Our regional purchasing office buys underwater inspection equipment for harbours, dams and water utilities. We invite designs for an electric manipulator arm for small remotely operated vehicles, to recover objects, free snagged lines and place sensors.

1. Five functions: turning base, shoulder, elbow, wrist roll and jaw.
2. 300 arms a year under a framework contract.
3. Reach 400 mm straight ahead from the base's turning axis to the fingertips, and lift 2 kg there, in air or water.
4. Base, shoulder and elbow: 10 N m at 30°/s. Wrist: 0.6 N m at 50°/s.
5. Travel of at least 300° at the base, 180° at shoulder and elbow, and 300° at the wrist.
6. The jaw opens to 150 mm between its tips, shuts within 10 s, and grips with 100 N at 40 mm from the fingers' roots.
7. Works in salt water to 300 m, sealed to IP68.
8. At most 1.9 kg in air with its mount. Links between joints at most 45 mm across, to enter gratings.
9. No cable or hose outside the arm between base and jaw.
10. If power fails, the jaw keeps its grip, but the arm yields to a push so that the vehicle can pull clear.
11. 200 working hours between services.
12. The vehicle supplies 18 to 30 V DC, 35 W at most, with RS485 and RS232. Its lead ends in a six-pin micro wet-mate plug with a 22 mm locking sleeve.
13. It mounts on a flat plate, by two M5 bolts from above, 23 mm apart, or four M4 from below, on a 20 mm (fore and aft) by 30 mm pattern. The M5 pair lies 13 mm behind the rear M4 pair.

The maker should be a precision engineering firm with its own machining, assembly and pressure testing, and suppliers for castings, mouldings, sheet metal, gears, printed parts, electronics, heat treatment and coatings.

## Design

**Loads that size the arm**

1. **Shoulder torque.** The shoulder stands 20 mm ahead of the base axis, so 2 kg at the tips asks 2 × 9.81 × 0.38 = 7.5 N m. About 1 kg of arm, centred some 150 mm out, adds 1.5 N m in air. That is 9 N m of the 10 required. The drivers allow 12 N m at peak.

2. **Sea pressure.** At 300 m it is 3.0 MPa. It pushes each 17 mm shaft inward with 690 N.

**A dry hull with offset joints**

3. **Dry, not oil-filled.** Oil would balance the pressure, but needs a compensator and drags on motors that turn at 11,000 rpm. I choose a dry aluminium hull under a vacuum, which a sensor watches. The tubes are 36 mm outside and 32 mm inside. At the O-ring groove 1.2 mm of wall is left, where the hoop stress is 3.0 × 34.45 / (2 × 1.225) = 42 MPa. 6061-T6 yields at about 276 MPa.

4. **Axes beside the links.** With the shoulder's axis on its tube's centre line, the gear shaft would stand 18.7 mm along the tube from the output. Offset by 20 mm it stands at 11.3 mm. The tube socket's floor then clears the bevel wheel's rim, and still lies 2 mm nearer to the output than at the base, where the axes cross. Reach is 20 + 150.7 + 230 = 401 mm. The price is that the arm reaches only about 300 mm when it leans the other way. The base's range is therefore centred on the long side facing ahead, and its 10° gap lies over the base tube.

**10 N m from inside a 40 mm link**

5. **Two gear stages after the motor.** A single-start worm would not yield to a push. A single 2:1 bevel pair would ask over 5 N m of a 22 mm gearhead that gives 2.2 N m. So a 370:1 gear motor drives a 9:18 bevel pair and then a 12:36 spur pair, 2,220:1 in all. Output is 2.2 × 6 × 0.86 − 0.3 (seal) = 11 N m. At 30°/s the motor turns at 5 × 2,220 = 11,100 rpm.

6. **Hard gears with a finite life.** The spur teeth carry 10 / 0.0144 = 694 N. All the gears we cut, except the jaw's bronze nut, are case-hardened 16MnCr5. The spur flanks are stressed beyond what they bear for ever, so this stage is sized for the service interval.

7. **Pressure kept off the main bearing.** In the three large joints a screwed gland passes the sea's load on its own face (1,830 N) into the housing by its rim. An angular contact bearing at the tail takes the shaft's 690 N. A 10 N m side moment over the 16.4 mm between bearing centres is 610 N, and the gear adds about 510 N at the main bearing. If both point the same way, that is 1,120 N, close to what a 6803 bears at rest; the chosen maker's rating must be checked, and a stronger bearing fitted if it is lower.

**Wires through turning joints**

8. **Twist, not slip rings.** Six 0.6 mm wires run through the hollow 316 shafts (8.5 mm bore, 4.5 mm at the wrist) and through drilled ways in the knuckles. No joint is driven through a full turn, so they only twist, at most 175° either way at the base. Each joint has its own driver on a shared bus, so motor leads cross no joint.

**Wrist and jaw in one forearm**

9. **Two 12 mm motors side by side.** The wrist gives 0.35 × 2.5 × 0.95 − 0.15 = 0.68 N m. A lug and pin stop it at 330°.

10. **A screw-driven rod for the jaw.** Fingers geared to a rotary shaft would run their teeth in silt. An M4 rod needs only 0.2 N m at its nut, and the motor and 14:35 gears give 0.1 × 2.5 × 0.93 = 0.23 N m. The thread's 3.6° lead locks itself. The rod pulls with 600 N. At the worst angle each finger gets 300 N × 15.5 mm = 4.65 N m, or 116 N at 40 mm. The 22 mm stroke opens the tips to about 170 mm. In its last 4 mm the driver allows only 390 N, to spare the fingers' lugs.

**Joining hull and vehicle without loose roll**

11. **Tubes that do not turn.** Each tube is pushed over a key pin, and a union nut draws it home with 3.3 kN. Shoulder and elbow axes thus stand parallel without fitting.

12. **A thread and a pin at the mount.** An M32 × 1 stub takes pull and bending. A thread alone stops at any angle, so a 4 mm pin in a slot sets the base upright. It takes the 12 N m of roll as 12 / 0.0144 = 830 N, and a lock ring removes the play.

**Holding 35 W**

13. **One watch on the current.** The base board measures the supply and slows all axes together at 35 W, which is 1.95 A at 18 V, under its 3 A fuse. A brake resistor takes what a sinking load returns.

**Making, at 300 a year**

- *Hull pieces:* 6061-T6, turned or milled from bar and billet, then hard anodised. Castings would still need every seal bore cut, and pores could leak. The two knuckles are alike, as are the two bend housings.
- *Shafts, rod, stop ring and jaw pins:* 316, turned and milled; seal lands ground.
- *Gears:* turned blanks; spur teeth hobbed, bevel teeth milled with gaps no narrower than a 1 mm cutter, then hardened and the bevels lapped.
- *Gear frames, tail screws, magnet and wrist collars:* 7075-T6, turned and milled.
- *Motor mounts, chassis and pinion cap:* 6061-T6, turned and milled.
- *Jaw nut and guide bush:* bronze, turned; the nut's teeth hobbed.
- *Board tray and half rings:* 5052 sheet, laser-cut; the tray is bent.
- *Lead guard:* printed PA12.
- *Insulating pads under the boards:* silicone sheet, laser-cut.
- *Bought:* gear motors, bearings, seals, O-rings, magnets, connectors, dowels and screws. Circuit boards are made to our layout.

**Assembly and service**

1. Fit tail bearing and sensor board into each joint housing; at the base the tail screw goes in with them. Build each joint drive on its frame, run it in, and screw it into its housing.
2. Lay in wheel, collar and graded shim, and tighten the gland.
3. Screw each output shaft to its knuckle or coupling, push it in through the seal and clamp it with the tail screw. Shut the bend housings with their tail plugs.
4. Fit the drivers, draw in the bus wires, plug the leads and close the tubes.
5. Fit gland, shaft, tail bearing, sensor board, collar, stop ring, gear and lead guard into the wrist housing. Build wrist and jaw drives on one chassis and slide it into the forearm. Fit jaw head, rod and fingers.
6. Fit lock ring, bracket and locating pin. Join base, upper arm and forearm with the notched rings, and plug the knuckles' wire ways.
7. Draw the vacuum, watch it, shut the port and pressure-test.

To take the arm out of its bracket, unbolt it from the plate, draw the pin by its M2.5 thread and slacken the lock ring.

**Check against the brief**

| Need | Verdict |
|---|---|
| Five functions | Met: five driven joints |
| 300 a year | Not shown: no process needs a large tool, but the machine hours per arm must be worked out |
| 400 mm ahead with 2 kg | Reach met with the jaw shut: 401 mm, but about 300 mm leaning the other way. Lift: 9 of 10 N m calculated; to be tested |
| Joint torque and speed | 11 and 0.68 N m calculated; to be tested. All axes slow together at 35 W; speeds at 18 V are to be worked out from the motors' curves |
| Travel | Base, elbow and wrist met: 350°, 200°, 330°. Shoulder: 200° beside the base tube; over it the controller allows less than the 180° asked, which is still to be put to the buyer |
| Jaw | 170 mm: met. 22 mm at 3 mm/s, 7.3 s: met at 24 V; at 18 V to be tested. 116 N before slot friction: to be tested |
| 300 m, IP68 | To be tested |
| 1.9 kg | Met: budget 1.46 kg; the drawn pieces come to an estimated 1.66 kg |
| 45 mm links | Met: 40 mm over the union nuts; the knuckles, at the joints, are 58 mm wide |
| No outside cable | Met: all leads run inside hull, shafts and knuckles |
| Power failure | Jaw: met, its thread locks. Joints: no stage locks itself, but the push they need is to be tested |
| 200 hours | Missed if every turn brings a shock: an estimated 170 hours, so the spur teeth must mesh over more than their 5.3 mm. On smooth load gear life is to be calculated, and the whole arm tested |
| Supply, plug, bolt pattern | Plug met: 22 mm sleeve in a 27 mm well. Bolts met: M5 23 mm apart, M4 on 20 × 30 mm, 13 mm between the pairs. Supply: RS485 and the 35 W limit are provided for; 18 V is open, as above |

**A loaded arm that comes down when power fails**

There are no brakes, so a loaded arm sinks without power, and in air it can come down on a hand. Before release the shoulder and elbow drivers must be made to close their motor windings through resistors whenever power is lost, and tested to slow the fall yet still let the arm yield to a push. The model does not yet have these resistors or the switching that brings them in.

**Weak spots, and what is still open**

- Gear backlash of about 0.4° is 2.7 mm at the tips from the shoulder alone.
- The main bearings and the twisting wires need endurance tests.
- Only its driver keeps the base within 350°. Pushed round without power, it can pass the gap and twist its wires further, and its sensor, which reads a single turn, does not show it. The model has no stop there yet; one must be added before release.
- The base tube's joints hold roll by friction to about 17 N m (3.3 kN × 0.15 × 2 faces × 17.5 mm), 1.4 times the peak, before the key pins take load.
- Steel flanges sit in aluminium with jointing compound but no anode; one must be added unless a salt-water test shows that the seats stay sound.

design.py (build123d, millimetres) builds the pieces and their assembly, and ends with product, the parts list, where each made piece names the folder of its shop programs. Part 1 of 3:

FILE: design.py
"""Five-function electric subsea arm: base yaw, shoulder, elbow, wrist roll and a push-rod jaw in one dry pressure hull."""
import math

from build123d import *


def sin(degrees):
    return math.sin(math.radians(degrees))


def cos(degrees):
    return math.cos(math.radians(degrees))


def tan(degrees):
    return math.tan(math.radians(degrees))


def polar(radius, degrees, centre=(0, 0)):
    return centre[0] + radius * cos(degrees), centre[1] + radius * sin(degrees)


def mirrored(x, y):
    return [(x, y), (-x, y), (-x, -y), (x, -y)]


# Turned sections are lists of (diameter, z) or (diameter, z, chamfer), up the outside and back down the inside.
def broken(section):
    """The section's corners as (radius, z), with its chamfers cut."""
    plain, corners = [(p[0] / 2, p[1]) for p in section], []
    for k, point in enumerate(section):
        here = plain[k]
        for other in (plain[k - 1], plain[(k + 1) % len(plain)]) if len(point) > 2 else ():
            share = point[2] / math.dist(here, other)
            corners.append(tuple(a + share * (b - a) for a, b in zip(here, other)))
        if len(point) == 2:
            corners.append(here)
    return corners


def laid(steps, face, way):
    """Steps that are measured from a face, laid along z toward +1 or -1."""
    return [(p[0], face + way * p[1], *p[2:]) for p in steps]


# ---- Pose
YAW, SHOULDER, ELBOW, ROLL, JAW = 21, 45, 55, 23, -2.5

# ---- Skeleton
BASE_HEIGHT = 24  # base tube's axis over the mounting face
OFFSET, RISE = 20, 33  # a knuckle's cheek axis from its foot: sideways and up
UPPER_ALONG = 145.3  # shoulder to elbow along the tube; across it they are 2 x OFFSET apart
YAW_RANGE, BEND_RANGE, WRIST_RANGE, STROKE = 350, 200, 330, 22
YAW_AHEAD = 180  # the middle of the yaw's range, where its wires lie untwisted: the arm reaches straight ahead, and the gap in the range lies over the base tube
BEND_FOLDED = 110.5  # the end of a bend joint's range at which the knuckle lies on the housing's flat

# ---- Hull
BODY_D, BEAD_D, TUBE_D, TUBE_BORE, NECK_D = 39, 40, 36, 32, 35.4
BODY_R = BODY_D / 2
BARREL_R = 18.5  # bend housing's barrel and knuckle's cheek
SWING_R = 19  # room for either to turn in the other
FACE = 12.5  # a housing's output face from its tube's axis
CHEEK_IN = 12.8  # the face that turns against it
EDGE_R, LEAD_IN = 1, 0.3
PITCH = {1.6: 0.35, 2: 0.4, 2.5: 0.45, 3: 0.5, 4: 0.7, 6: 1}
CLEAR = {1.6: 1.8, 2: 2.2, 2.5: 2.7, 3: 3.4, 5: 5.5}
FINE = 0.75  # pitch of the hull's threads
REAM_PAST = 0.8  # a reamed blind hole is drilled this much deeper
TIGHT = 0.02  # a hole's undersize where a dowel or a ring is pressed in
O_RINGS = {"Tube": 34, "Gland": 30.5, "Flange": 12, "Coupling": 28, "Tail": 18, "Port": 4}  # bores, 1 mm cord; those on spigots are stretched 1.5% and squeezed 22%

# ---- Tube joint, from its mouth: the tube is pushed in over a key pin, and the collar's bead is a union nut that draws it home by a ring of two halves
BASE_IN, ARM_IN = 10.5, 14  # how far the base tube and the arm's tubes reach in
UNION_D, UNION_PITCH, UNION_LIP, UNION_THREAD, UNION_END = 38, 0.5, 1.2, (2.2, 4.5), 5.5  # 20 N m gives 3.3 kN; 10 N m of bending and a 1 kN pull ask 2.2 kN
UNION_HOLES, UNION_HOLE_Z = 4, 2.2  # the bead is drilled for a split ring spanner with four pins, as no strap holds on its narrow land
UNION_NUT = [(37.6, 0), (BEAD_D, UNION_LIP), (BEAD_D, UNION_END - 1), (BODY_D, UNION_END), (UNION_D + 0.1, UNION_END),
             (UNION_D + 0.1, UNION_THREAD[1]), *((UNION_D, s) for s in UNION_THREAD[::-1]), (UNION_D - UNION_PITCH, UNION_THREAD[0]), (UNION_D - UNION_PITCH, UNION_LIP), (TUBE_D + 0.1, UNION_LIP), (TUBE_D + 0.1, 0)]
SPLIT_RING, SPLIT_GAP = (34.9, 37.3, 0.8), 1
SOCKET_END, SOCKET_SHOULDER = UNION_LIP + SPLIT_RING[2] + 0.2, UNION_END + 0.2
SOCKET_THREAD = (SOCKET_END, SOCKET_SHOULDER - 2 * UNION_PITCH)
SOCKET_NECK, SOCKET_LIP = [(BODY_D, SOCKET_SHOULDER), (UNION_D, SOCKET_SHOULDER), (UNION_D, SOCKET_END, 0.3)], (TUBE_D, SOCKET_END, 0.35)
TUBE_LAND, TUBE_GROOVE, TUBE_GROOVE_D = TUBE_D - 0.05, (5, 6.3), 34.45  # the O-ring's groove, from the tube's end
KEY_PIN, KEY_AT, KEY_SUNK, KEY_SLOT = (2, 6), (0, 16.95), 2.7, (2.03, 4.2)  # slot: width, length

# ---- Joint stack, along the output axis from the tube's axis
# Bearings: bore, outside, width, inner ring. The angular contact tail bearing takes the sea's 690 N on the shaft at 300 m; its 1830 N on the gland go through the gland's rim into the housing.
MAIN_BEARING, TAIL_BEARING, WRIST_BEARING, PINION_BEARING = (17, 26, 5, 19.9), (12, 21, 5, 14.9), (12, 24, 6, 15.9), (12, 21, 7, 14.9)  # 6803, 7801 C, 7901 AC, 3801
SHAFT_SEAL, SEAL_CONE = (17, 21, 2), (15, 2.6)  # a polished 21 degree cone leads each shaft in under the seal's lip: small end, length
GLAND_D, GLAND_LAND, GLAND_RIM, RIM_SEAT = 32, 32.5, 35, 1.2  # thread M32 x 0.75
GLAND_THREAD, GLAND_GROOVE, GLAND_SEAT_THREAD = (4.2, 7.2), (9.2, 10.5), (4.5, 8.3)
MAIN_Z, SEAL_Z, FLOOR_Z, CHAMBER_Z, TAIL_SUNK = 3.4, 9.2, -7.8, -16.5, 0.2
TAIL_Z = FLOOR_Z - TAIL_SUNK - TAIL_BEARING[2]
CHAMBER_D, GEAR_ROOM = 18.5, GLAND_D - FINE
GLAND_SEAT = [(GLAND_RIM, 0), (GLAND_RIM, RIM_SEAT), (GLAND_LAND, RIM_SEAT, 0.3), (GLAND_LAND, GLAND_SEAT_THREAD[0]),
              *((GLAND_D, s) for s in GLAND_SEAT_THREAD), (GEAR_ROOM, GLAND_SEAT_THREAD[1])]
JOINT_BORE = [(0, FACE), *laid(GLAND_SEAT, FACE, -1), (GEAR_ROOM, FLOOR_Z), (TAIL_BEARING[1], FLOOR_Z, 0.3), (TAIL_BEARING[1], TAIL_Z),
              (CHAMBER_D, TAIL_Z), (CHAMBER_D, CHAMBER_Z), (0, CHAMBER_Z)]
GLAND_WELL = SEAL_Z + SHAFT_SEAL[2]


def gland_section(bearing, z, rim):
    """For a bearing that stands at z, with a rim of that thickness."""
    seat, shoulder, backing = bearing[1] - TIGHT / 2, z + bearing[2], SHAFT_SEAL[0] + 0.4
    return [(31.1, MAIN_Z, 0.2), (31.1, GLAND_THREAD[0]), (GLAND_D, GLAND_THREAD[0] + 0.45), (GLAND_D, GLAND_THREAD[1]), (30.8, GLAND_THREAD[1]), (30.8, 8.4), (GLAND_LAND - 0.05, 8.4, 0.2),
            (GLAND_LAND - 0.05, GLAND_GROOVE[0]), *((30.95, s) for s in GLAND_GROOVE), (GLAND_LAND - 0.05, GLAND_GROOVE[1]), (GLAND_LAND - 0.05, FACE - rim),
            (GLAND_RIM - 0.1, FACE - rim), (GLAND_RIM - 0.1, FACE), (29.6, FACE), (29.6, GLAND_WELL), (SHAFT_SEAL[1], GLAND_WELL, 0.3), (SHAFT_SEAL[1], SEAL_Z),
            (backing, SEAL_Z), (backing, shoulder + 0.2), (bearing[1] - 3.5, shoulder + 0.2), (bearing[1] - 3.5, shoulder), (seat, shoulder), (seat, MAIN_Z, 0.3)]


# The gland is tightened on its rim to 15 N m by a face spanner, whose pilot holds wheel and collar in line with the tail bearing. The shim on the collar, picked to the measured stack, preloads the bearings by 0.02 mm.
GLAND, WHEEL_SHIM = gland_section(MAIN_BEARING, MAIN_Z, RIM_SEAT), (12, 18, 0.2)
SPANNER_HOLES, SPANNER_D, SPANNER_DEPTH = [polar(12.8, 90 * k) for k in range(4)], 2, 1.5
FLANGE_D, FLANGE_Z, FLANGE_R = 29, (11.5, 14), 11.4  # flange, screws and dowels are bedded in jointing compound on an anodised seat, which keeps the sea out from between steel and aluminium
FLANGE_SINK = FLANGE_Z[1] - CHEEK_IN
FLANGE_SCREWS = [polar(FLANGE_R, 30 + 60 * k) for k in range(6)]  # the wires leave along +x, between two of them
DOWEL_ANGLES = (60, 240)
FLANGE_DOWELS = [polar(FLANGE_R, angle) for angle in DOWEL_ANGLES]
FLANGE_TAP, FLANGE_DOWEL, FLANGE_DOWEL_DEPTH, CSK_D = 4, (2.5, 6), 3.6, 4.5
DOWEL_FIT, DOWEL_SLOT = FLANGE_DOWEL[0] + 0.02, 3  # the flange slips over its dowels, the second in a radial slot of this length, which takes up the scatter of their distance
DOWEL_SLOT_ENDS = [polar(FLANGE_R + way * (DOWEL_SLOT - DOWEL_FIT) / 2, DOWEL_ANGLES[1]) for way in (-1, 1)]
FACE_GROOVE = (12, 15, 0.75)  # inside, outside, depth
FLANGE = [(SHAFT_SEAL[0], FLANGE_Z[0]), (FLANGE_D - 0.04, FLANGE_Z[0]), (FLANGE_D - 0.04, FLANGE_Z[1], 0.3), (FACE_GROOVE[1], FLANGE_Z[1]),
          (FACE_GROOVE[1], FLANGE_Z[1] - FACE_GROOVE[2]), (FACE_GROOVE[0], FLANGE_Z[1] - FACE_GROOVE[2]), (FACE_GROOVE[0], FLANGE_Z[1])]


def seal_land(step):
    """The cone that rises from a shaft's step, and the land for the seal's lip; both are ground."""
    return [(SEAL_CONE[0], step), (SHAFT_SEAL[0], step + SEAL_CONE[1]), FLANGE[0]]


WHEEL_Z, WHEEL_HEX, WHEEL_HEX_R, WHEEL_HUB, WHEEL_SEAT, COLLAR_TOP = (-2.1, 3.2), 13, 0.8, (16.6, 19.8), 2, -1.7  # hub: inside, outside
SHIM_TOP, SEAL_LAND = COLLAR_TOP + WHEEL_SHIM[2], seal_land(WHEEL_SEAT)
HEX_Z, HEX_CORNERS, SHAFT_BORE, SHAFT_END = SHIM_TOP + 0.2, 14.6, 8.5, TAIL_Z + 0.3
TAIL_JOURNAL = TAIL_BEARING[0] - 0.01  # a sliding fit, g6: no anvil can back the yaw's tail bearing, so nothing is pressed here
# The shaft is pushed straight in by hand. A hollow screw in its tail (M10 x 0.75, 2 N m) then clamps bearing, collar and wheel to its step: at the yaw by a key down the shaft, at a bend from the housing's far side.
TAIL_M, SHAFT_THREAD, TAIL_DRILL_Z, TAIL_THREAD, TAIL_HEAD, TAIL_KEY = 10, (-11.5, -6), -4.8, (-11.8, -7.2), (14.6, 1.2), 7
OUTPUT_SHAFT = [(TAIL_JOURNAL, SHAFT_END, 0.4), (TAIL_JOURNAL, HEX_Z), (HEX_CORNERS, HEX_Z, 0.9), (HEX_CORNERS, WHEEL_SEAT), *SEAL_LAND, *FLANGE[1:], (SHAFT_BORE, FLANGE_Z[1], 0.8),
                (SHAFT_BORE, TAIL_DRILL_Z), (TAIL_M - FINE, TAIL_DRILL_Z), (TAIL_M - FINE, SHAFT_THREAD[1]), *((TAIL_M, z) for z in SHAFT_THREAD[::-1]),
                (TAIL_M + 0.1, SHAFT_THREAD[0]), (TAIL_M + 0.1, SHAFT_END)]
TAIL_SCREW = [(TAIL_HEAD[0], TAIL_Z - TAIL_HEAD[1], 0.4), (TAIL_HEAD[0], TAIL_Z), (TAIL_M, TAIL_Z), (TAIL_M, TAIL_THREAD[1], 0.4), (TAIL_KEY, TAIL_THREAD[1], 0.6), (TAIL_KEY, TAIL_Z - TAIL_HEAD[1], 0.8)]
# A plug (M16 x 0.5) shuts a bend housing's far side; the sea presses it on to its seat.
COVER_M, COVER_PITCH, COVER_HEAD, COVER_SEAT, COVER_GROOVE, COVER_HOLES = 16, 0.5, (23, 1), -19, (18, 21, 0.75), [(-5, 0), (5, 0)]
COVER_THREAD = (COVER_SEAT + 2 * COVER_PITCH, CHAMBER_Z)
TAIL_PLUG = [(0, COVER_SEAT - COVER_HEAD[1]), (COVER_HEAD[0], COVER_SEAT - COVER_HEAD[1], 0.4), (COVER_HEAD[0], COVER_SEAT), (COVER_M - 0.7, COVER_SEAT), (COVER_M - 0.7, COVER_THREAD[0]),
             (COVER_M, COVER_THREAD[0]), (COVER_M, CHAMBER_Z, 0.3), (0, CHAMBER_Z)]
MAGNET, MAGNET_Z = (14, 16, 3), -7.1
MAGNET_TOP, COLLAR_FOOT = MAGNET_Z + MAGNET[2], FLOOR_Z - TAIL_SUNK
MAGNET_SEAT = [(MAGNET[0] - 0.05, COLLAR_FOOT, 0.2), (MAGNET[0] - 0.05, MAGNET_TOP)]
COLLAR = [*MAGNET_SEAT, (MAGNET[1], MAGNET_TOP), (MAGNET[1], MAGNET_TOP + 1), (WHEEL_SHIM[1], MAGNET_TOP + 1), (WHEEL_SHIM[1], COLLAR_TOP, 0.1),
          (TAIL_BEARING[0] + 0.05, COLLAR_TOP, 0.3), (TAIL_BEARING[0] + 0.05, COLLAR_FOOT)]  # piloted in the wheel
ENCODER_R, ENCODER_SPAN, ENCODER_T, ENCODER_TURN = (8.2, 15.3), 82, 0.8, -155
ENCODER_SCREWS = [polar(12.6, a) for a in (-69, 69)]
ENCODER_TAP, ENCODER_PLUG = 4.9, 12.1
HALL_SENSORS = (10.3, (-45, 45))  # radius, bearings: beside the magnet, where its radial field is a sine and a cosine of the angle
SUMP, SUMP_W, SUMP_Z = [polar(12.4, a) for a in (-58, -24)], 6.2, -9.6  # takes the encoder's lead under the bevel wheel; its ends are measured from the lay shaft's bearing

# ---- Gearing: module, teeth, profile shift, pressure angle; 370 x 2 x 3 = 2220 to 1 on the three large joints
# At 10 N m the spur flanks bear 1740 MPa for a pinion's 200 000 turns between services; all teeth, pins and the jaw's thread run in MoS2 grease.
WHEEL_GEAR, LAY_GEAR = (0.8, 36, -0.2, 25), (0.8, 12, 0.2, 25)
RING_GEAR, MOTOR_GEAR = (0.4, 35, -0.25, 20), (0.4, 14, 0.25, 20)
BACKLASH = 0.03  # off each gear's teeth
LAY_CENTRES = WHEEL_GEAR[0] * (WHEEL_GEAR[1] + LAY_GEAR[1]) / 2
MOTOR_CENTRES = RING_GEAR[0] * (RING_GEAR[1] + MOTOR_GEAR[1]) / 2

# Straight bevel pair, case-hardened and lapped: teeth, and at the heel their addendum and the depths of flank and root under the pitch cone
# At 10 N m its teeth take 420 N: 1600 MPa on the flanks and 430 MPa at the pinion's root, for its 400 000 turns between services.
BEVEL_PINION, BEVEL_WHEEL = (9, 1.35, 0.55, 1.2), (18, 0.8, 0.95, 1.65)
BEVEL_MODULE, BEVEL_PRESSURE, BEVEL_BACKLASH = 1.2, 25, 0.05
CONE_LENGTH = BEVEL_MODULE * math.hypot(BEVEL_PINION[0], BEVEL_WHEEL[0]) / 2
GAP_CUTTER = 1  # no gap is narrower than the end mill that cuts it


def cone_angle(gear, rise=0):
    """Half the angle of a bevel gear's cone that stands rise over the pitch cone at the heel."""
    return math.degrees(math.asin(BEVEL_MODULE * gear[0] / 2 / CONE_LENGTH) + math.atan(rise / CONE_LENGTH))


def cone_d(gear, rise, depth):
    """That cone's diameter, at a depth under its apex."""
    return 2 * depth * tan(cone_angle(gear, rise))


# ---- Drive cartridge: heights along the tube from the lay shaft; places across it as (side, toward the output)
LAY_SIDE, APEX_Z = -4.5, 0.8  # the motor's axis meets the lay shaft's in the bevel pair's apex
MOTOR_AT = (LAY_SIDE, APEX_Z)
LAY_TEETH, LAY_ENDS, LAY_HUB, LAY_HEX, LAY_CORNERS, LAY_PIN, LAY_BORE = (-3.8, WHEEL_Z[1]), (-7.5, 3.45), 6, 6.5, 7.2, (4, 16), 4.03
LAY_SHIM = (4, 8, 0.3)  # sets the bevel pair's backlash, and takes the wheel's 170 N of thrust to the lower cheek
BEVEL_WHEEL_D, BEVEL_TOP, BEVEL_PITCH_Z = BEVEL_MODULE * BEVEL_WHEEL[0], 3.4, BEVEL_MODULE * BEVEL_PINION[0] / 2
BEVEL_WEB, BEVEL_BACK = APEX_Z - LAY_TEETH[0], APEX_Z - LAY_ENDS[0]  # a bevel gear's sizes are depths under its apex
BEVEL_WHEEL_BLANK = laid([(18.7, BEVEL_BACK), (BEVEL_WHEEL_D, BEVEL_PITCH_Z), (BEVEL_WHEEL_D, BEVEL_WHEEL_D / cone_d(BEVEL_WHEEL, BEVEL_WHEEL[1], 1)),
                          (cone_d(BEVEL_WHEEL, BEVEL_WHEEL[1], BEVEL_TOP), BEVEL_TOP), (15, BEVEL_TOP), (13.6, BEVEL_WEB), (LAY_HEX, BEVEL_WEB), (LAY_HEX, BEVEL_BACK)], 0, -1)
PINION_TOE, PINION_HEEL, PINION_FLANGE, PINION_SHOULDER, DRIVE_SOCKET = 7, 11.1, 14, 11.9, 6.2  # the bearing's front row takes the teeth's 490 N, under half of its static rating
PINION_END, PINION_JOURNAL = PINION_SHOULDER + PINION_BEARING[2], PINION_BEARING[0] + TIGHT / 2
BEVEL_PINION_BLANK = laid([(0, PINION_END), (PINION_JOURNAL, PINION_END, 0.4), (PINION_JOURNAL, PINION_SHOULDER), (PINION_FLANGE, PINION_SHOULDER),
                           (PINION_FLANGE, PINION_FLANGE / cone_d(BEVEL_PINION, BEVEL_PINION[1], 1)), (cone_d(BEVEL_PINION, BEVEL_PINION[1], PINION_TOE), PINION_TOE), (0, PINION_TOE)], 0, -1)
YAW_FLOOR, BEND_FLOOR, FRAME_FLANGE, FRAME_BACK = 6.9, 12.4, 1.5, PINION_END - 1  # a tube's end clamps its frame's flange to the socket's floor
BOSS_D, HOOD_Z = 23.4, 5.5  # the boss round the pinion's bearing runs on over the pinion as a hood, which carries the upper cheek
RING_RELIEF = (16.6, 0.3)  # keeps frame and mount off the bearing's inner ring
FRAME_BORES = [(11.6, PINION_TOE - 0.4), (PINION_FLANGE + 0.8, 8.2), (RING_RELIEF[0], PINION_SHOULDER - RING_RELIEF[1]), (PINION_BEARING[1], PINION_SHOULDER)]  # diameter, floor
CHEEK_T, CHEEK_END_R, CHEEK_EYE = 3, 3, LAY_PIN[0] + 0.02  # the pin is held by retaining compound, so the eyes carry no hoop stress
LOWER_CHEEK, UPPER_CHEEK, LOWER_ROOT, UPPER_ROOT = LAY_ENDS[0] - LAY_SHIM[2] - CHEEK_T, LAY_ENDS[1] + 0.05, (3.2, 7.5), (4.5, 4.5)  # their undersides; their roots' widths to either side of the pin
WHEEL_WINDOW = (18.2, 5.7)  # in the yaw's frame, whose face stands nearer than the bevel wheel's rim
WINDOW_Z = LOWER_CHEEK + CHEEK_T + WHEEL_WINDOW[1] / 2
FRAME_SCREWS, MOUNT_SCREWS, FRAME_DOWEL_AT = [(11, 6), (3.8, -13.2)], [(-1.5, 13.6), (-2, -13.5)], (11.5, -5)
FRAME_TAP, MOUNT_TAP, FRAME_DOWEL, FRAME_DOWEL_SUNK = 6.7, 3.7, (2, 6), 3
MOUNT_SLOT = (FRAME_DOWEL[0] + 0.02, 2.5)  # width, length: the bearing centres the motor mount, and the dowel only clocks it, in a slot that points at the bearing
MOUNT_SLOT_ANGLE = math.degrees(math.atan2(FRAME_DOWEL_AT[1] - MOTOR_AT[1], FRAME_DOWEL_AT[0] - MOTOR_AT[0]))
MOUNT_SLOT_ENDS = [polar(way * (MOUNT_SLOT[1] - MOUNT_SLOT[0]) / 2, MOUNT_SLOT_ANGLE, FRAME_DOWEL_AT) for way in (-1, 1)]
WIRE_NOTCH, NOTCH_R = [(-11.5, -10.7), (-7.5, -13.4), (-9.5, -17), (-14.5, -13.5)], 2  # centres of its round corners
RECESS_D, RECESS_Z, POCKET_R, WHEEL_ROOM = BOSS_D + 0.6, HOOD_Z - 0.3, 3.1, (7.2, 8, -4.5)  # the bevel wheel's room has a round rim: radius of its middle, width, place
GEAR_POCKET = ([(-8.2, -8), (2.2, -8), (2.2, -5), (-0.8, 3.8), (-8.2, 3.8)], -3.4)  # centres of its round corners, floor
LEAD_POCKET = [(-11.2, -7.4), (-8.2, -8), (-8.2, -6)]
BEND_POCKETS = [GEAR_POCKET, ([(-8.2, -4), (-0.8, -4), (-0.8, 1.4), (-8.2, 1.4)], -6.2), (LEAD_POCKET, 0.4)]
YAW_POCKETS = [GEAR_POCKET, ([(-8.2, -4), (-0.8, -4), (-0.8, 3.8), (-8.2, 3.8)], -8.4), (LEAD_POCKET, -8.4)]  # these run right through into the gear room, and leave no feather edge
BUS_HOLE, BUS_Z, YAW_BUS_SIDE, BEND_BUS_ANGLE = 4, -13.9, -6.6, 31.3
BUS_SPOT = (5, 4)  # a bend housing's slanted hole starts on a spot face: diameter, depth
MOTOR, MOTOR_BOSS, MOTOR_SHAFT = (22, 40), (10, 1.5), (6, 5.4, 8)  # shaft: diameter, over the flat, length
MOUNT_D, MOUNT_FACE, MOTOR_SPOT, MOTOR_TAP = TUBE_BORE - 0.2, PINION_END + 2, 5, 5.5  # the mount is piloted on the pinion's bearing, and holds it in
MOTOR_SCREWS = [polar(8.5, 90 + 120 * k) for k in range(3)]
SHELF, SHELF_END = (6.7, 8.7), 60.6

# ---- Boards; each that carries 24 V lies on an insulating, heat-conducting pad
PAD_T = 0.2
DRIVER, DRIVER_SCREWS, DRIVER_NOTCH = (36.5, 23, 0.8), [(7, 8.3), (32.5, -8.3)], (16, 17, 2.8)  # notch for the leads: middle, length, depth
DRIVER_PLUGS = {"near bus": (3.7, -6), "far bus": (32.8, -0.9), "phases": (13.3, 7.2), "halls": (21.2, 7.2), "encoder": (30.3, 7.2)}
BASE_BOARD, BASE_BOARD_SCREWS = (44, 27, 0.8), [(3, -10), (37, 10.3)]
BASE_PLUGS = {"bus": (14.8, -0.3), "supply": (39.5, -5), "serial": (39.5, 3.4)}
TRAY_T, TRAY_TOP, TRAY_LENGTH, TRAY_WIDE, TRAY_FOOT, TRAY_SCREWS = 2, -4, 44.3, 27, (13, -13), [(-3.7, -10.3), (3.7, -10.3)]
TRAY_TAP = 4.7

# ---- Yaw head and bend housing
YAW_LAY, BEND_LAY = (math.sqrt(LAY_CENTRES**2 - (side + LAY_SIDE) ** 2) for side in (0, OFFSET))
BELLY_R, BELLY_EDGE, THROAT_D, THROAT_END, THROAT_BLEND, YAW_RELIEF_R = 32, 2.5, 35.6, 30, 4.2, 20
FLAT_ANGLE, RELIEF_ANGLE, HEEL_R = 35, 25, 5
HOUSING_NECK = [(18, 4), (28, OFFSET)]

# ---- Knuckle, coupling and notched ring, from the ring's lower edge
SLOPE_NORMAL, BACK_NORMAL, RIDGE_R, FOOT_Z = 140, 236, 4.5, 4.15
CHEEK_EDGE, CHEEK_BLEND, CHEEK_RUNOUT = 1.5, 2, 8  # the cheek's round edge runs out in the blend between its underside and the foot
SPIGOT_D, SPIGOT_Z, SHOULDER_Z, FOOT_DEPTH, FOOT_THREAD = 30, 12.8, 9.4, 13, 8.2
FOOT_BORE = [(0, FOOT_Z), (TUBE_D, FOOT_Z), (TUBE_D, FOOT_THREAD), (TUBE_D - FINE, FOOT_THREAD), (TUBE_D - FINE, SHOULDER_Z), (SPIGOT_D, SHOULDER_Z, 0.4), (SPIGOT_D, FOOT_DEPTH), (0, FOOT_DEPTH)]
CLOCK_R, CLOCK_STEPS, CLOCK_DOWEL, CLOCK_DEPTH = 11.7, 8, (3, 8), 4.1  # the knuckle's two dowels find the coupling's holes at every 45 degrees
CLOCK_HOLES, CLOCK_DOWELS = [polar(CLOCK_R, 360 * k / CLOCK_STEPS) for k in range(CLOCK_STEPS)], [polar(CLOCK_R, a) for a in (135, 225)]
WIRE_D, WIRE_PLANE, WIRE_ANGLE, WIRE_RUN, WIRE_AIM = 3.3, 16.65, 222, 22.5, (-2, 0, 4)  # drilled way from the cheek's axis to the foot
WIRE_WELL, WIRE_POCKET = (9, 18.3), ((1, -10.5), 7, 17.5)  # the pocket in the foot opens the way's knee to the eye and the deburring tool: far end, width, floor
WIRE_SPOT = (4.5, 20)  # the way from the foot starts on a spot face in that pocket's end: diameter, depth
PLUG, PLUG_SINK = (3.5, 4), 0.2
WIRE_PLUG = [(0, -PLUG[1]), (PLUG[0] + TIGHT, -PLUG[1], 0.3), (PLUG[0] + TIGHT, 0), (0, 0)]
COUPLING_TURN, COUPLING_D, COUPLING_BORE, COUPLING_GROOVE, LIP_Z = -90, 32.8, 9, (10.5, 11.8), 1.4
COUPLING_CUP = (18.4, 3)  # holds the bus's connector and slack: diameter, floor
COUPLING = [(31.2, 0, 0.2), (31.2, LIP_Z), (COUPLING_D, LIP_Z), (COUPLING_D, SHOULDER_Z, 0.3), (SPIGOT_D - 0.05, SHOULDER_Z), (SPIGOT_D - 0.05, COUPLING_GROOVE[0]),
            *((28.45, z) for z in COUPLING_GROOVE), (SPIGOT_D - 0.05, COUPLING_GROOVE[1]), (SPIGOT_D - 0.05, SPIGOT_Z, 0.3), (COUPLING_CUP[0], SPIGOT_Z, 0.4), COUPLING_CUP,
            (COUPLING_BORE, COUPLING_CUP[1], 0.4), (COUPLING_BORE, FLANGE_SINK, 0.4), (FLANGE_D, FLANGE_SINK), (FLANGE_D, 0, 0.2)]
BUS_JOINT, BUS_RISE = (9, 2, 9), [(0, 0, 2.5), (0.5, -8.5, 13.6)]  # the connector, and the straight run in which it lies
RING_H, RING_THREAD, RING_BORE = 4, (5.2, 8), 33
NOTCHED_RING = [(BODY_D, 0, 0.2), (BODY_D, RING_H, 0.2), (35, RING_H), (35, RING_THREAD[0]), (TUBE_D, RING_THREAD[0]), (TUBE_D, RING_THREAD[1], 0.4),
                (RING_BORE, RING_THREAD[1], 0.2), (RING_BORE, LIP_Z), (31.3, LIP_Z), (31.3, 0)]
NOTCHES, NOTCH, RING_SET_Z, RING_SETS, RING_TURN = 9, (6, 1.5, 0.8), 2.5, 3, 57  # notch: width, depth, floor

# ---- Rear cap, lock ring and wedge bracket, along the base tube
BASE_TUBE = 95.5
CAP_BODY, CAP_END, CAP_WELL, CAP_INNER, CAP_FLOOR = 20, 39, (27, 29.5), (14, 18), (30, 12.4)  # wells: diameter, floor
MOUNT_THREAD, MOUNT_PITCH, STUB_START = 32, 1, CAP_BODY + 1.8
CAP_PILOT = (30.7, 45)  # diameter, end: the stub runs on past its thread, under the thread's root and within the bracket's slope
BULKHEAD_D, BULKHEAD_PITCH = 11.11, 1.27  # 7/16-20 UNF, for an MCBH6 connector
REAR_CAP = [*SOCKET_NECK[::-1], (BODY_D, CAP_BODY, 0.3), (30.5, CAP_BODY), (30.5, STUB_START), (MOUNT_THREAD, STUB_START), (MOUNT_THREAD, CAP_END - 0.7), (CAP_PILOT[0], CAP_END),
            (*CAP_PILOT, 0.5), (CAP_WELL[0], CAP_PILOT[1], 0.3), CAP_WELL,
            (BULKHEAD_D, CAP_WELL[1]), (BULKHEAD_D, CAP_INNER[1]), CAP_INNER, (CAP_INNER[0], CAP_FLOOR[1], 0.4), CAP_FLOOR, (CAP_FLOOR[0], BASE_IN), (TUBE_D, BASE_IN), SOCKET_LIP]
PORT_Z, PORT_SEAT, PORT_SPOT, PORT_GROOVE = 15.5, 17.2, 8.2, (6.4, 0.75)  # vacuum port
LOCK_RING_H, LOCK_HOLE, LOCK_TURN = 11.5, (2.5, 2), 115  # a jam nut: once the locating pin is in, it is tightened against the bracket to 18 N m, which takes out the play
LOCK_RING = [(BODY_D, 0, 0.3), (BODY_D, LOCK_RING_H, 0.3), (MOUNT_THREAD, LOCK_RING_H, 0.3), (MOUNT_THREAD, 0, 0.3)]
WEDGE_LENGTH, WEDGE_FOOT, WEDGE_CREST, WEDGE_TOE, WEDGE_CORNER, WEDGE_BLEND, WEDGE_THREAD = 66.5, 7.5, 7, 5, 4.5, 3, 8.3
WEDGE_BOLTS, WEDGE_SEAT, WEDGE_TAPS, WEDGE_TAP = [(48, -11.5), (48, 11.5)], (9.5, 6), [(x, y) for x in (15, 35) for y in (-15, 15)], 8  # 2 x M5 from above or 4 x M4 from below
# A locating pin in the bracket's foot stands in a slot of the cap's pilot: it sets the yaw axis upright and takes the arm's roll. The vehicle's plate covers it, and a screw draws it for service
LOCATING_PIN, LOCATING_X, LOCATING_HOLE, PULL_THREAD = (4, 12), 11, 9.5, (2.5, 4)  # the hole's depth; the pin's own thread: size, depth
PILOT_SLOT = (LOCATING_PIN[0] + 0.03, CAP_BODY + LOCK_RING_H + LOCATING_X - 0.3)  # width, centre of its round end; open to the rear, as the bracket is backed off by up to a turn to meet it

# ---- Forearm, along its axis from the notched ring's edge
WRIST_FACE, WRIST_MOUTH, NOSE_MOUTH, NOSE_END = CHEEK_IN - FACE, 32.5, 73, 100
# The wrist's two angular contact bearings stand back to back on either side of the housing's rib, preloaded by the collar; their loads' centres are 13 mm apart
WRIST_FLOOR, WRIST_RIB, WEB_FACE = 9.7, 12.2, WRIST_MOUTH - ARM_IN
WRIST_TAIL, WRIST_STEP = WEB_FACE - TAIL_SUNK - TAIL_BEARING[2], WRIST_RIB - WRIST_BEARING[2]
WRIST_GLAND = gland_section(WRIST_BEARING, CHEEK_IN - WRIST_RIB, RIM_SEAT - 0.2)  # is tightened on its bearing's outer ring, against the rib
WRIST_HOUSING = [(BODY_D, WRIST_FACE, 0.3), (BODY_D, 5.5), (36.6, 7), (NECK_D, 7), (NECK_D, 14), (BODY_D, 15), *laid([*SOCKET_NECK, SOCKET_LIP], WRIST_MOUTH, -1), (TUBE_D, WEB_FACE),
                 (TAIL_BEARING[1], WEB_FACE, 0.3), (TAIL_BEARING[1], WRIST_TAIL), (CHAMBER_D, WRIST_TAIL), (CHAMBER_D, WRIST_RIB + 0.3), (20.5, WRIST_RIB + 0.3), (20.5, WRIST_RIB),
                 (WRIST_BEARING[1] + 0.05, WRIST_RIB), (WRIST_BEARING[1] + 0.05, WRIST_FLOOR, 0.3), (GEAR_ROOM, WRIST_FLOOR), *laid(GLAND_SEAT, WRIST_FACE, 1)[::-1]]
WRIST_ENCODER_TURN, COLLAR_HEX, COLLAR_CORNERS, COLLAR_HEAD = 90, 16, 18, WHEEL_Z[0] - 0.2  # a socket reaches the collar's hexagon down the open tube joint; thread M12 x 0.75
WRIST_COLLAR = [*MAGNET_SEAT, (COLLAR_CORNERS, MAGNET_TOP), (COLLAR_CORNERS, COLLAR_HEAD, 0.3), (TAIL_BEARING[0], COLLAR_HEAD), (TAIL_BEARING[0], COLLAR_FOOT)]
STOP_Z, STOP_T, STOP_HUB, STOP_REACH = WEB_FACE + WHEEL_Z[0] - FLOOR_Z, 1.2, 13, 13.2
STOP_PIN, STOP_PIN_AT = (2.5, 12), (0, -13.2)
STOP_SUNK = WEB_FACE + STOP_PIN[1] - STOP_Z - STOP_T
STOP_LUG = -2 * STOP_PIN_AT[1] * sin((360 - WRIST_RANGE) / 2) - STOP_PIN[0]
STUB_D, STUB_FLATS, WRIST_BORE, WRIST_GEAR_W, TOOTH_LEAD_IN = 8, 7, 4.5, 5.9, 0.4
STUB_END, WRIST_THREAD = STOP_Z + STOP_T + WRIST_GEAR_W, (WEB_FACE - 0.6, STOP_Z)
WRIST_LAND = seal_land(CHEEK_IN - WRIST_STEP)
WRIST_SHAFT = [*laid([(STUB_D, STUB_END, 0.3), (STUB_D, STOP_Z), (TAIL_BEARING[0], STOP_Z, 0.5), (TAIL_BEARING[0], WRIST_STEP)], CHEEK_IN, -1),
               *WRIST_LAND, *FLANGE[1:], (WRIST_BORE, FLANGE_Z[1], 1), (WRIST_BORE, CHEEK_IN - STUB_END, 0.4)]
SMALL_MOTOR, SMALL_BOSS, SMALL_SHAFT, SMALL_SCREWS, SMALL_TAP = (12, 45), (6, 0.8), (3, 2.5), [(0, -4.75), (0, 4.75)], 4.6
WRIST_MOTOR_Z, JAW_MOTOR_Z, MOTOR_WALL, MOTOR_BORE, PINION_ROOM = 33.6, 77, 2, 12.3, 12.8
PINION_W, PINION_HUB, PINION_STUB, PINION_SOCKET = 3.5, (4.6, 1.1), (1.97, 2.3), 3.2  # the stub runs in a bush, which takes most of the teeth's side load off the gearhead
STUB_BUSH, CAP_SEAT, CAP_FLAT, CAP_ROOM, CAP_SCREW_Z = (2, 3, 2), 1.6, 2.2, (6.9, 5.8), 6.2  # the wrist pinion's cap, from the motor's face; room: diameter, ceiling
CAP_TOP = CAP_ROOM[1] + 0.1 + STUB_BUSH[2]
PINION_CAP = [(SMALL_MOTOR[0] - 0.04, CAP_SEAT), (SMALL_MOTOR[0] - 0.04, CAP_TOP, 0.3), (STUB_BUSH[1], CAP_TOP), (STUB_BUSH[1], CAP_ROOM[1]), CAP_ROOM, (CAP_ROOM[0], CAP_SEAT)]
CHASSIS, CHASSIS_D, CHASSIS_Z, CHASSIS_FLANGE = (27, 16.4), 31.8, (WRIST_MOTOR_Z - MOTOR_WALL, NOSE_MOUTH + ARM_IN), 4
# A guard shuts in the stop's lug and the wrist gear. The encoder's lead passes under its wall and up a groove outside it, and the lead's slack lies on its lid
GUARD_BORE, GUARD_CHIMNEY, GUARD_WALL, GUARD_LID, GUARD_TOP = 2 * STOP_REACH + 1, 15.6, 0.8, STOP_Z + STOP_T + 0.5, CHASSIS_Z[0] - 0.2
GUARD_ARCH, GUARD_GROOVE = STOP_Z - 0.4, (118, 152)  # the arch spans the encoder; the groove's bearings
LEAD_GUARD = [(CHASSIS_D, WEB_FACE), (CHASSIS_D, GUARD_LID + GUARD_WALL, 0.3), (GUARD_CHIMNEY + 2 * GUARD_WALL, GUARD_LID + GUARD_WALL), (GUARD_CHIMNEY + 2 * GUARD_WALL, GUARD_TOP),
              (GUARD_CHIMNEY, GUARD_TOP), (GUARD_CHIMNEY, GUARD_LID, 0.3), (GUARD_BORE, GUARD_LID), (GUARD_BORE, WEB_FACE)]
CHASSIS_SCREWS, CHASSIS_TAP, CHASSIS_DOWELS, CHASSIS_BORE, CHASSIS_BOARD_Z = [(0, -12.3), (0, 12.3)], 6.8, [(6, 11.5), (-6, -11.5)], 8.6, 38.5
BUS_WELL, BUS_WINDOW, LEAD_WINDOWS, LEAD_WINDOW_D = 5.9, (35, 5, 7), [(7.8, 77), (-7.8, 34.2)], 3.5  # the bus's window: along, length, width; the motors' leads': across, along
THRUST, THRUST_Z, NUT_W, NUT_ROOM = (8, 14, 4), JAW_MOTOR_Z + MOTOR_WALL, 4, 15.2  # the seats' depths leave the nut up to 0.1 of end float
NUT_Z = THRUST_Z + THRUST[2]
ROD_D, ROD_M, ROD_THREAD, ROD_CONE, ROD_SEAL = 6, 4, (-69, -42.7), (-41.5, -39), (6, 9, 2.7)  # the rod is measured from its cross pin; the cone leads it in through the seal, from the front
ROD_EYE, ROD_NECK, ROD_FLAT = 8.5, (-5, -1.5), (2, 8.7)
NUT_THREAD, NUT_SLEEVE, NUT_END = (61, 66.2), 7.2, NUT_Z + NUT_W + THRUST[2] - 0.2  # the nut's sleeve reaches back between the motors
DRIVE_NUT = [(NUT_SLEEVE, NUT_THREAD[0], 0.3), (NUT_SLEEVE, THRUST_Z), (THRUST[0], THRUST_Z + 0.4), (THRUST[0], NUT_Z), (11, NUT_Z), (11, NUT_Z + NUT_W), (THRUST[0], NUT_Z + NUT_W),
             (THRUST[0], NUT_END, 0.2), (ROD_D + 0.2, NUT_END), (ROD_D + 0.2, NUT_THREAD[1]), (ROD_M, NUT_THREAD[1]), (ROD_M, NUT_THREAD[0])]
PUSH_ROD = [(0, ROD_THREAD[0]), (ROD_M, ROD_THREAD[0], 0.5), (ROD_M, ROD_CONE[0]), (ROD_D, ROD_CONE[1]), (ROD_D, ROD_NECK[0]), (ROD_EYE + 0.3, ROD_NECK[1]),
            (ROD_EYE + 0.3, ROD_EYE / 2 + 0.1), (0, ROD_EYE / 2 + 0.1)]
GUIDE_Z, GUIDE_D = (NUT_Z + NUT_W + THRUST[2], 96), 9
GUIDE_BUSH = [(GUIDE_D + 0.03, GUIDE_Z[0] + 0.1), (GUIDE_D + 0.03, GUIDE_Z[1], 0.3), (ROD_D + 0.05, GUIDE_Z[1], 0.3), (ROD_D + 0.05, GUIDE_Z[0] + 0.1)]
NOSE_NECK, NOSE_RIM, HEAD_PILOT = [(BODY_D, 94.5), (NECK_D, 96), (NECK_D, 98.6), (BODY_D, NOSE_END)], 101.9, 35.2  # the rim pilots the jaw head
NOSE_CAP = [*laid(SOCKET_NECK, NOSE_MOUTH, 1)[::-1], *NOSE_NECK, (BODY_D, NOSE_RIM, 0.2), (HEAD_PILOT, NOSE_RIM, 0.3), (HEAD_PILOT, NOSE_END), (ROD_SEAL[1], NOSE_END, 0.3), (ROD_SEAL[1], NOSE_END - ROD_SEAL[2]),
            (ROD_D + 0.5, NOSE_END - ROD_SEAL[2]), (ROD_D + 0.5, GUIDE_Z[1]), (GUIDE_D, GUIDE_Z[1]), (GUIDE_D, GUIDE_Z[0], 0.3), (THRUST[1], GUIDE_Z[0]), (THRUST[1], CHASSIS_Z[1], 0.3),
            (TUBE_D, CHASSIS_Z[1]), *laid([SOCKET_LIP], NOSE_MOUTH, 1)]

# ---- Jaw; a finger is measured from its pivot: outward, forward
HEAD_Z, HEAD_POCKET, HEAD_FLOOR, HEAD_GAP, SLOT_FLOOR = (NOSE_END, 115), (27.6, 15, 2.2), 101, 15, 104.5
JAW_HEAD = [(HEAD_PILOT - 0.1, NOSE_END, 0.3), (HEAD_PILOT - 0.1, NOSE_RIM + 0.1), (BODY_D, NOSE_RIM + 0.1, 0.2), (BODY_D, HEAD_Z[1], 0.3), (ROD_D + 0.5, HEAD_Z[1]), (ROD_D + 0.5, NOSE_END)]
HEAD_SCREWS, HEAD_SCREW_SINK, HEAD_TAP = mirrored(10.3, 11.8), (4.2, 2), 7.6
PIVOT, PIN_D, PIVOT_SEAT, PIVOT_SPOT, PIVOT_THREAD, PIVOT_SHANK = (16, 110), 3, 9.5, 7, 5.7, 14.2  # the thread only keeps the pin in; its far end runs out at the head's round side
PIVOT_PIN = [(0, -2 * PIVOT_SEAT), (PIN_D, -2 * PIVOT_SEAT, 0.3), (PIN_D, -PIVOT_SHANK), (PIN_D - 0.04, -PIVOT_SHANK + 0.3), (PIN_D - 0.04, 0), (6.5, 0), (6.5, 2.5, 0.4), (0, 2.5)]
HEX_KEY, HEX_DEPTH = 2.5, 1.5
CAP_Z, CAP_D, CAP_SLEEVE = (5.7, 11.5, 13.5), 10, 5.2
CROSS_D, CROSS_M, CROSS_SHOULDER, CROSS_THREAD, CAP_THREAD = 3.5, 2.5, 7.7, (9, 11.8), (9.2, 12)  # the caps seat on its shoulders
PIN_CAP = [(CAP_SLEEVE, CAP_Z[0], 0.2), (CAP_SLEEVE, CAP_Z[1]), (CAP_D, CAP_Z[1], 0.3), (CAP_D, CAP_Z[2], 0.4), (CROSS_M, CAP_Z[2]), (CROSS_M, CAP_THREAD[0]),
           (CLEAR[CROSS_M], CAP_THREAD[0]), (CLEAR[CROSS_M], CROSS_SHOULDER), (CROSS_D + 0.05, CROSS_SHOULDER), (CROSS_D + 0.05, CAP_Z[0])]
CROSS_END = [(CROSS_D, CROSS_SHOULDER), (CROSS_M, CROSS_SHOULDER), (CROSS_M, CROSS_THREAD[1], 0.3), (0, CROSS_THREAD[1])]
CROSS_PIN = [*laid(CROSS_END, 0, -1)[::-1], *CROSS_END]
# The lugs bear the rod's 600 N until the fingers are 115 degrees apart; in the stroke's last 4 mm the driver allows 390 N
FORK_T, FORK_ROOT_T, BLADE_T, FINGER_PLAY = 9.6, 11, 5.5, 0.3

FINGER_HOLES = [(2.5, 15.6, 16), (10.1, 30.4, 14), (14.8, 44.7, 12), (16.9, 57.3, 10), (16.9, 67.9, 8)]
FINGER_HUB, FINGER_BACK, FINGER_TIP = 4, [(21.1, 38.5), (20.3, 85.6)], [(19.4, 87), (17.9, 86.4)]
FINGER_GRIP = [(10.6, 69.9), (4.4, 39.9), (-10.7, 14.1)]
FINGER_LUG, LUG_HEEL, FORK_LUG_R, BLADE_LUG_R = [(-19, 11.8), (-24, 0.9), (-17.6, 0.9), (-13, -1.3)], (3.1, 235), 3.1, 3.6
SCALLOP_D, SCALLOP_DEPTH, SCALLOP_PITCH = 2, 0.5, 2.15
SLOT_AHEAD, SLOT_START, SLOT_W, JAW_SHUT = 5.5, -15, CROSS_D + 0.05, -23.5
ROOT_NORMAL, ROOT_EDGE, FORK_FLOOR, TIP_FLOOR = 34, 4.6, 2, [(6, 52), (22, 74)]
SLIT, SLIT_R, SLIT_AT, TIP_BEVEL = 2.2, 16, (-17.5, -5.7), 1.2  # the slit takes the rod's eye


def pin_ahead(angle):
    """How far the cross pin stands before the pivots when the fingers are opened by angle."""
    return (SLOT_AHEAD + PIVOT[0] * sin(angle)) / cos(angle)


PIN_SHUT = pin_ahead(JAW_SHUT)
SLOT_END = -math.sqrt(PIVOT[0] ** 2 + (PIN_SHUT + STROKE) ** 2 - SLOT_AHEAD**2)
GAP_FLOOR = PIVOT[1] + PIN_SHUT - CAP_D / 2 - 0.5  # clear of the caps with the jaw shut
ROD_STOP = PIVOT[1] + PIN_SHUT + ROD_THREAD[0]  # floor in the chassis that takes the rod's end with the jaw shut
UPPER_TUBE, FOREARM_TUBE = UPPER_ALONG - 2 * (BEND_LAY + BEND_FLOOR + FRAME_FLANGE), CHASSIS_Z[1] - WEB_FACE

DOWN, UP = (Align.CENTER, Align.CENTER, Align.MAX), (Align.CENTER, Align.CENTER, Align.MIN)
CHEEK = Pos(OFFSET, 0, RISE) * Rot(90, 0, 0)  # a knuckle's cheek axis, in the knuckle
WIRE_KNEE = (CHEEK * Pos(*polar(WIRE_RUN, WIRE_ANGLE), WIRE_PLANE)).position
WIRE_MOUTH = Plane((CHEEK * Pos(*polar(-BARREL_R, WIRE_ANGLE), WIRE_PLANE)).position, z_dir=(-cos(WIRE_ANGLE), 0, -sin(WIRE_ANGLE)))
WIRE_FOOT, WIRE_RISE = Plane(WIRE_AIM, z_dir=Vector(WIRE_AIM) - WIRE_KNEE), (WIRE_KNEE - Vector(WIRE_AIM)).length


# ---- Features that several pieces share
def turned(section, plane=Plane.XY):
    """A section revolved about the plane's z."""
    with BuildPart() as body:
        with BuildSketch(Plane(plane.origin, x_dir=plane.x_dir, z_dir=-plane.y_dir)):
            Polygon(*broken(section), align=None)
        revolve(axis=Axis(plane.origin, plane.z_dir))
    return body.part


def sleeve(inside, outside, width):
    return turned([(outside, 0), (outside, width), (inside, width), (inside, 0)])


def bore(d, depth):
    Cylinder(d / 2, depth, align=DOWN, mode=Mode.SUBTRACT)


def drilled(d, depth):
    bore(d, depth)
    with Locations((0, 0, -depth)):
        Cone(0, d / 2, 0.3 * d, align=DOWN, mode=Mode.SUBTRACT)


def core_depth(size, depth):
    return depth + 1.5 * PITCH[size] + 0.05


def tapped(size, depth):
    bore(size, depth)
    bore(size - PITCH[size], core_depth(size, depth))


def reamed(d, depth, under=0):
    bore(d - under, depth)
    bore(d - 0.2, depth + REAM_PAST)


def countersunk(depth):
    """For an ISO 10642 M2 screw."""
    bore(CLEAR[2], depth)
    Cone(0, CSK_D / 2, CSK_D / 2, align=DOWN, mode=Mode.SUBTRACT)


def lead_in(d):
    Cone(d / 2, d / 2 + LEAD_IN, LEAD_IN, align=DOWN, mode=Mode.SUBTRACT)


def radial(radius, angle, z):
    """A plane that looks outward from the z axis."""
    return Plane((*polar(radius, angle), z), x_dir=(0, 0, 1), z_dir=(*polar(1, angle), 0))


def below(z):
    """A plane at z that looks down; its y runs the other way."""
    return Plane((0, 0, z), x_dir=(1, 0, 0), z_dir=(0, 0, -1))


def facing_back(z):
    """A plane at z that looks down; its x runs the other way."""
    return Plane((0, 0, z), x_dir=(-1, 0, 0), z_dir=(0, 0, -1))


def flipped(points):
    return [(x, -y) for x, y in points]


def spun(points, angle):
    return [(x * cos(angle) - y * sin(angle), x * sin(angle) + y * cos(angle)) for x, y in points]


def hexagon(across, plane=Plane.XY):
    with BuildSketch(plane) as flat:
        RegularPolygon(across / 2, 6, major_radius=False)
    return flat.sketch


def flatted(d, to_flat, both=False, plane=Plane.XY):
    """A round with a flat on its +x side, or on both sides."""
    with BuildSketch(plane) as flat:
        Circle(d / 2)
        with Locations((to_flat, 0)):
            Rectangle(2 * to_flat if both else d, d, align=(Align.MAX, Align.CENTER), mode=Mode.INTERSECT)
    return flat.sketch


def tip_d(gear):
    return gear[0] * (gear[1] + 2 + 2 * gear[2])


def teeth(gear, z):
    """Involute teeth in a plane across the gear; one tooth points along x."""
    module, count, shift, angle = gear
    pitch, pressure = module * count / 2, math.radians(angle)
    base, tip, root = pitch * cos(angle), tip_d(gear) / 2, pitch + module * (shift - 1.25)
    thick = module * (math.pi / 2 + 2 * shift * tan(angle)) - BACKLASH

    def flank(radius, side, k):
        roll = math.acos(min(base / radius, 1))
        half = thick / pitch / 2 + math.tan(pressure) - pressure - math.tan(roll) + roll
        return polar(radius, 360 * k / count + side * math.degrees(half))

    start = max(base, root)
    with BuildSketch(Plane.XY.offset(z)) as flat:
        with BuildLine():
            for k in range(count):
                for side in (-1, 1):
                    ThreePointArc(*(flank(r, side, k) for r in (start, 0.6 * start + 0.4 * tip, tip)))
                    if root < base:
                        Line(flank(root, side, k), flank(base, side, k))
                RadiusArc(flank(tip, -1, k), flank(tip, 1, k), -tip)
                RadiusArc(flank(root, 1, k), flank(root, -1, k + 1), -root)
        make_face()
    return flat.sketch


def bevel_flank(gear, rise, depth, side):
    """A point of the spherical involute beside the gap that lies along x, in a plane at a depth under the apex."""
    count, addendum = gear[:2]
    base = math.degrees(math.asin(sin(cone_angle(gear)) * cos(BEVEL_PRESSURE)))
    gap = math.pi * BEVEL_MODULE / 2 - (2 * addendum - BEVEL_PINION[1] - BEVEL_WHEEL[1]) * tan(BEVEL_PRESSURE) + BEVEL_BACKLASH

    def roll(cone):
        return math.acos(cos(cone) / cos(base)) / sin(base) - math.acos(tan(base) / tan(cone))

    half = gap / BEVEL_MODULE / count + roll(cone_angle(gear, rise)) - roll(cone_angle(gear))
    return polar(cone_d(gear, rise, depth) / 2, side * math.degrees(half))


def bevel_gap(gear, depth):
    """That gap's section in the plane."""
    _, addendum, flank, root = gear
    rises = (-flank, 0.3 * addendum - 0.7 * flank, addendum + 0.1)
    left, right = ([bevel_flank(gear, rise, depth, side) for rise in rises] for side in (1, -1))
    with BuildSketch(Plane.XY.offset(-depth)) as flat:
        with BuildLine():
            ThreePointArc(*left)
            ThreePointArc(*right)
            EllipticalCenterArc((left[0][0], 0), left[0][0] - cone_d(gear, 0.05 - root, depth) / 2, left[0][1], 90, arc_size=180)
            Polyline(left[2], (1.2 * left[2][0], 0), right[2])
        make_face()
    return flat.sketch


def cut_bevel_teeth(gear, toe, heel):
    """Cuts the gaps between two depths under the apex."""
    root = cone_angle(gear, -gear[3])
    with BuildPart(mode=Mode.PRIVATE) as gap:
        loft([bevel_gap(gear, toe), bevel_gap(gear, heel)], ruled=True)
        with BuildSketch(Plane.XY.offset(-toe)), Locations((toe * tan(root) + GAP_CUTTER, 0)):
            SlotOverall(2 * GAP_CUTTER, GAP_CUTTER)
        extrude(amount=(heel - toe) / cos(root), dir=(sin(root), 0, -cos(root)))
    with PolarLocations(0, gear[0]):
        add(gap.part, mode=Mode.SUBTRACT)


def cartridge_plane(lay, side, height=0):
    """Across the tube of a joint housing, height from its lay shaft."""
    return Plane((lay + height, side, 0), x_dir=(0, 1, 0), z_dir=(1, 0, 0))


def lay_angle(lay, side):
    return math.degrees(math.atan2(side + LAY_SIDE, lay))


def socket_floor(side):
    """The floor of a joint housing's tube joint, from its lay shaft."""
    return BEND_FLOOR if side else YAW_FLOOR


def rim(side):
    """That tube joint's mouth."""
    return socket_floor(side) + FRAME_FLANGE + (ARM_IN if side else BASE_IN)


def bus_hole(lay, side):
    """Where the wires' hole starts in the socket, and its depth to the chamber under the output shaft."""
    reach = lay + socket_floor(side) + 2
    if side:
        return Plane((*polar(reach / cos(BEND_BUS_ANGLE), BEND_BUS_ANGLE), BUS_Z), z_dir=(*polar(1, BEND_BUS_ANGLE), 0)), reach / cos(BEND_BUS_ANGLE) - 7
    return Plane((reach, YAW_BUS_SIDE, BUS_Z), z_dir=(1, 0, 0)), reach - 3


def round_cornered(centres, radius, plane=Plane.XY):
    with BuildSketch(plane) as flat:
        Polygon(*centres, align=None)
        offset(amount=radius)
    return flat.sketch


def key_hole():
    """For a tube's key pin, under the current plane."""
    with Locations(KEY_AT):
        reamed(KEY_PIN[0], KEY_SUNK, TIGHT)


def drive_room(lay, side, pockets):
    """Cuts a joint housing's socket, gear pockets and holes."""
    floor, (middle, width, z) = socket_floor(side), WHEEL_ROOM
    lip = laid([(0, SOCKET_END), (TUBE_D + 2 * SOCKET_LIP[2], SOCKET_END), (TUBE_D, SOCKET_END + SOCKET_LIP[2])], rim(side), -1)
    add(turned([*lip, (TUBE_D, floor), (0, floor)], cartridge_plane(lay, side)), mode=Mode.SUBTRACT)
    with BuildPart(mode=Mode.PRIVATE) as wheel_room:
        with BuildSketch(cartridge_plane(lay, side)), Locations((LAY_SIDE, z)):
            SlotCenterToCenter(2 * middle, width)
        extrude(amount=floor)
        with BuildSketch(cartridge_plane(lay, side)), Locations((LAY_SIDE, z)):
            SlotCenterToCenter(2 * middle, width)
            Rectangle(TUBE_D, TUBE_D, align=(Align.MIN, Align.CENTER), mode=Mode.INTERSECT)
        revolve(axis=Axis((lay, side + LAY_SIDE, 0), (0, 0, 1)), revolution_arc=180)
    add(wheel_room.part, mode=Mode.SUBTRACT)
    for corners, depth in pockets:
        extrude(round_cornered(corners, POCKET_R, cartridge_plane(lay, side, depth)), amount=floor - depth, dir=(1, 0, 0), mode=Mode.SUBTRACT)
    with Locations(cartridge_plane(lay, side, floor)):
        with Locations(MOTOR_AT):
            bore(RECESS_D, floor - RECESS_Z)
        with Locations(*FRAME_SCREWS):
            tapped(2, FRAME_TAP)
        key_hole()
    mouth, depth = bus_hole(lay, side)
    with Locations(mouth):
        bore(BUS_HOLE, depth)
        if side:
            bore(*BUS_SPOT)
    with Locations(Plane.XY.offset(FLOOR_Z)), Locations(*spun(ENCODER_SCREWS, lay_angle(lay, side) + ENCODER_TURN)):
        tapped(2.5, ENCODER_TAP)
    with BuildSketch(Plane.XY.offset(SUMP_Z)) as sump:
        start, end = (Vector(point) for point in spun(SUMP, lay_angle(lay, side)))
        SlotCenterPoint((start + end) / 2, end, SUMP_W)
    extrude(sump.sketch, amount=FLOOR_Z - SUMP_Z, mode=Mode.SUBTRACT)


def flange_holes():
    """Tapped and reamed holes for an output shaft's flange, under the current plane."""
    with Locations(*flipped(FLANGE_SCREWS)):
        tapped(2, FLANGE_TAP)
    with Locations(*flipped(FLANGE_DOWELS)):
        reamed(FLANGE_DOWEL[0], FLANGE_DOWEL_DEPTH, TIGHT)


def flange_clearances():
    with Locations(below(FLANGE_Z[0])):
        with Locations(*flipped(FLANGE_SCREWS)):
            countersunk(FLANGE_Z[1] - FLANGE_Z[0])
        with Locations(*flipped(FLANGE_DOWELS[:1])):
            bore(DOWEL_FIT, FLANGE_Z[1] - FLANGE_Z[0])
    with BuildSketch(Plane.XY.offset(FLANGE_Z[0])) as slot:
        SlotCenterPoint(FLANGE_DOWELS[1], DOWEL_SLOT_ENDS[1], DOWEL_FIT)
    extrude(slot.sketch, amount=FLANGE_Z[1] - FLANGE_Z[0], mode=Mode.SUBTRACT)


# ---- Hull
def make_yaw_head():
    mouth = YAW_LAY + rim(0)
    socket = turned([(0, 0), (THROAT_D, 0), (BODY_D, THROAT_END), *laid([*SOCKET_NECK, (0, SOCKET_END)], mouth, -1)], Plane.YZ)
    with BuildPart() as head:
        with Locations((0, 0, -BODY_R)):
            Cylinder(BODY_R, BODY_D + 2 * THROAT_BLEND, align=UP)
        with Locations((0, 0, BELLY_R - BODY_R)):
            Cylinder(BELLY_R, 2 * BODY_D, rotation=(0, 90, 0), mode=Mode.INTERSECT)
        fillet(head.edges().filter_by(GeomType.BSPLINE).filter_by(lambda e: e.center().Z < 0), BELLY_EDGE)
        add(socket)
        fillet(head.edges(Select.NEW), THROAT_BLEND)
        split(bisect_by=Plane.XY.offset(FACE), keep=Keep.BOTTOM)
        add(split(socket, Plane.XY.offset(FACE), mode=Mode.PRIVATE))
        with Locations((0, 0, FACE)):
            Cylinder(YAW_RELIEF_R, BODY_R, align=UP, mode=Mode.SUBTRACT)
        add(turned(JOINT_BORE), mode=Mode.SUBTRACT)
        drive_room(YAW_LAY, 0, YAW_POCKETS)
    return head.part
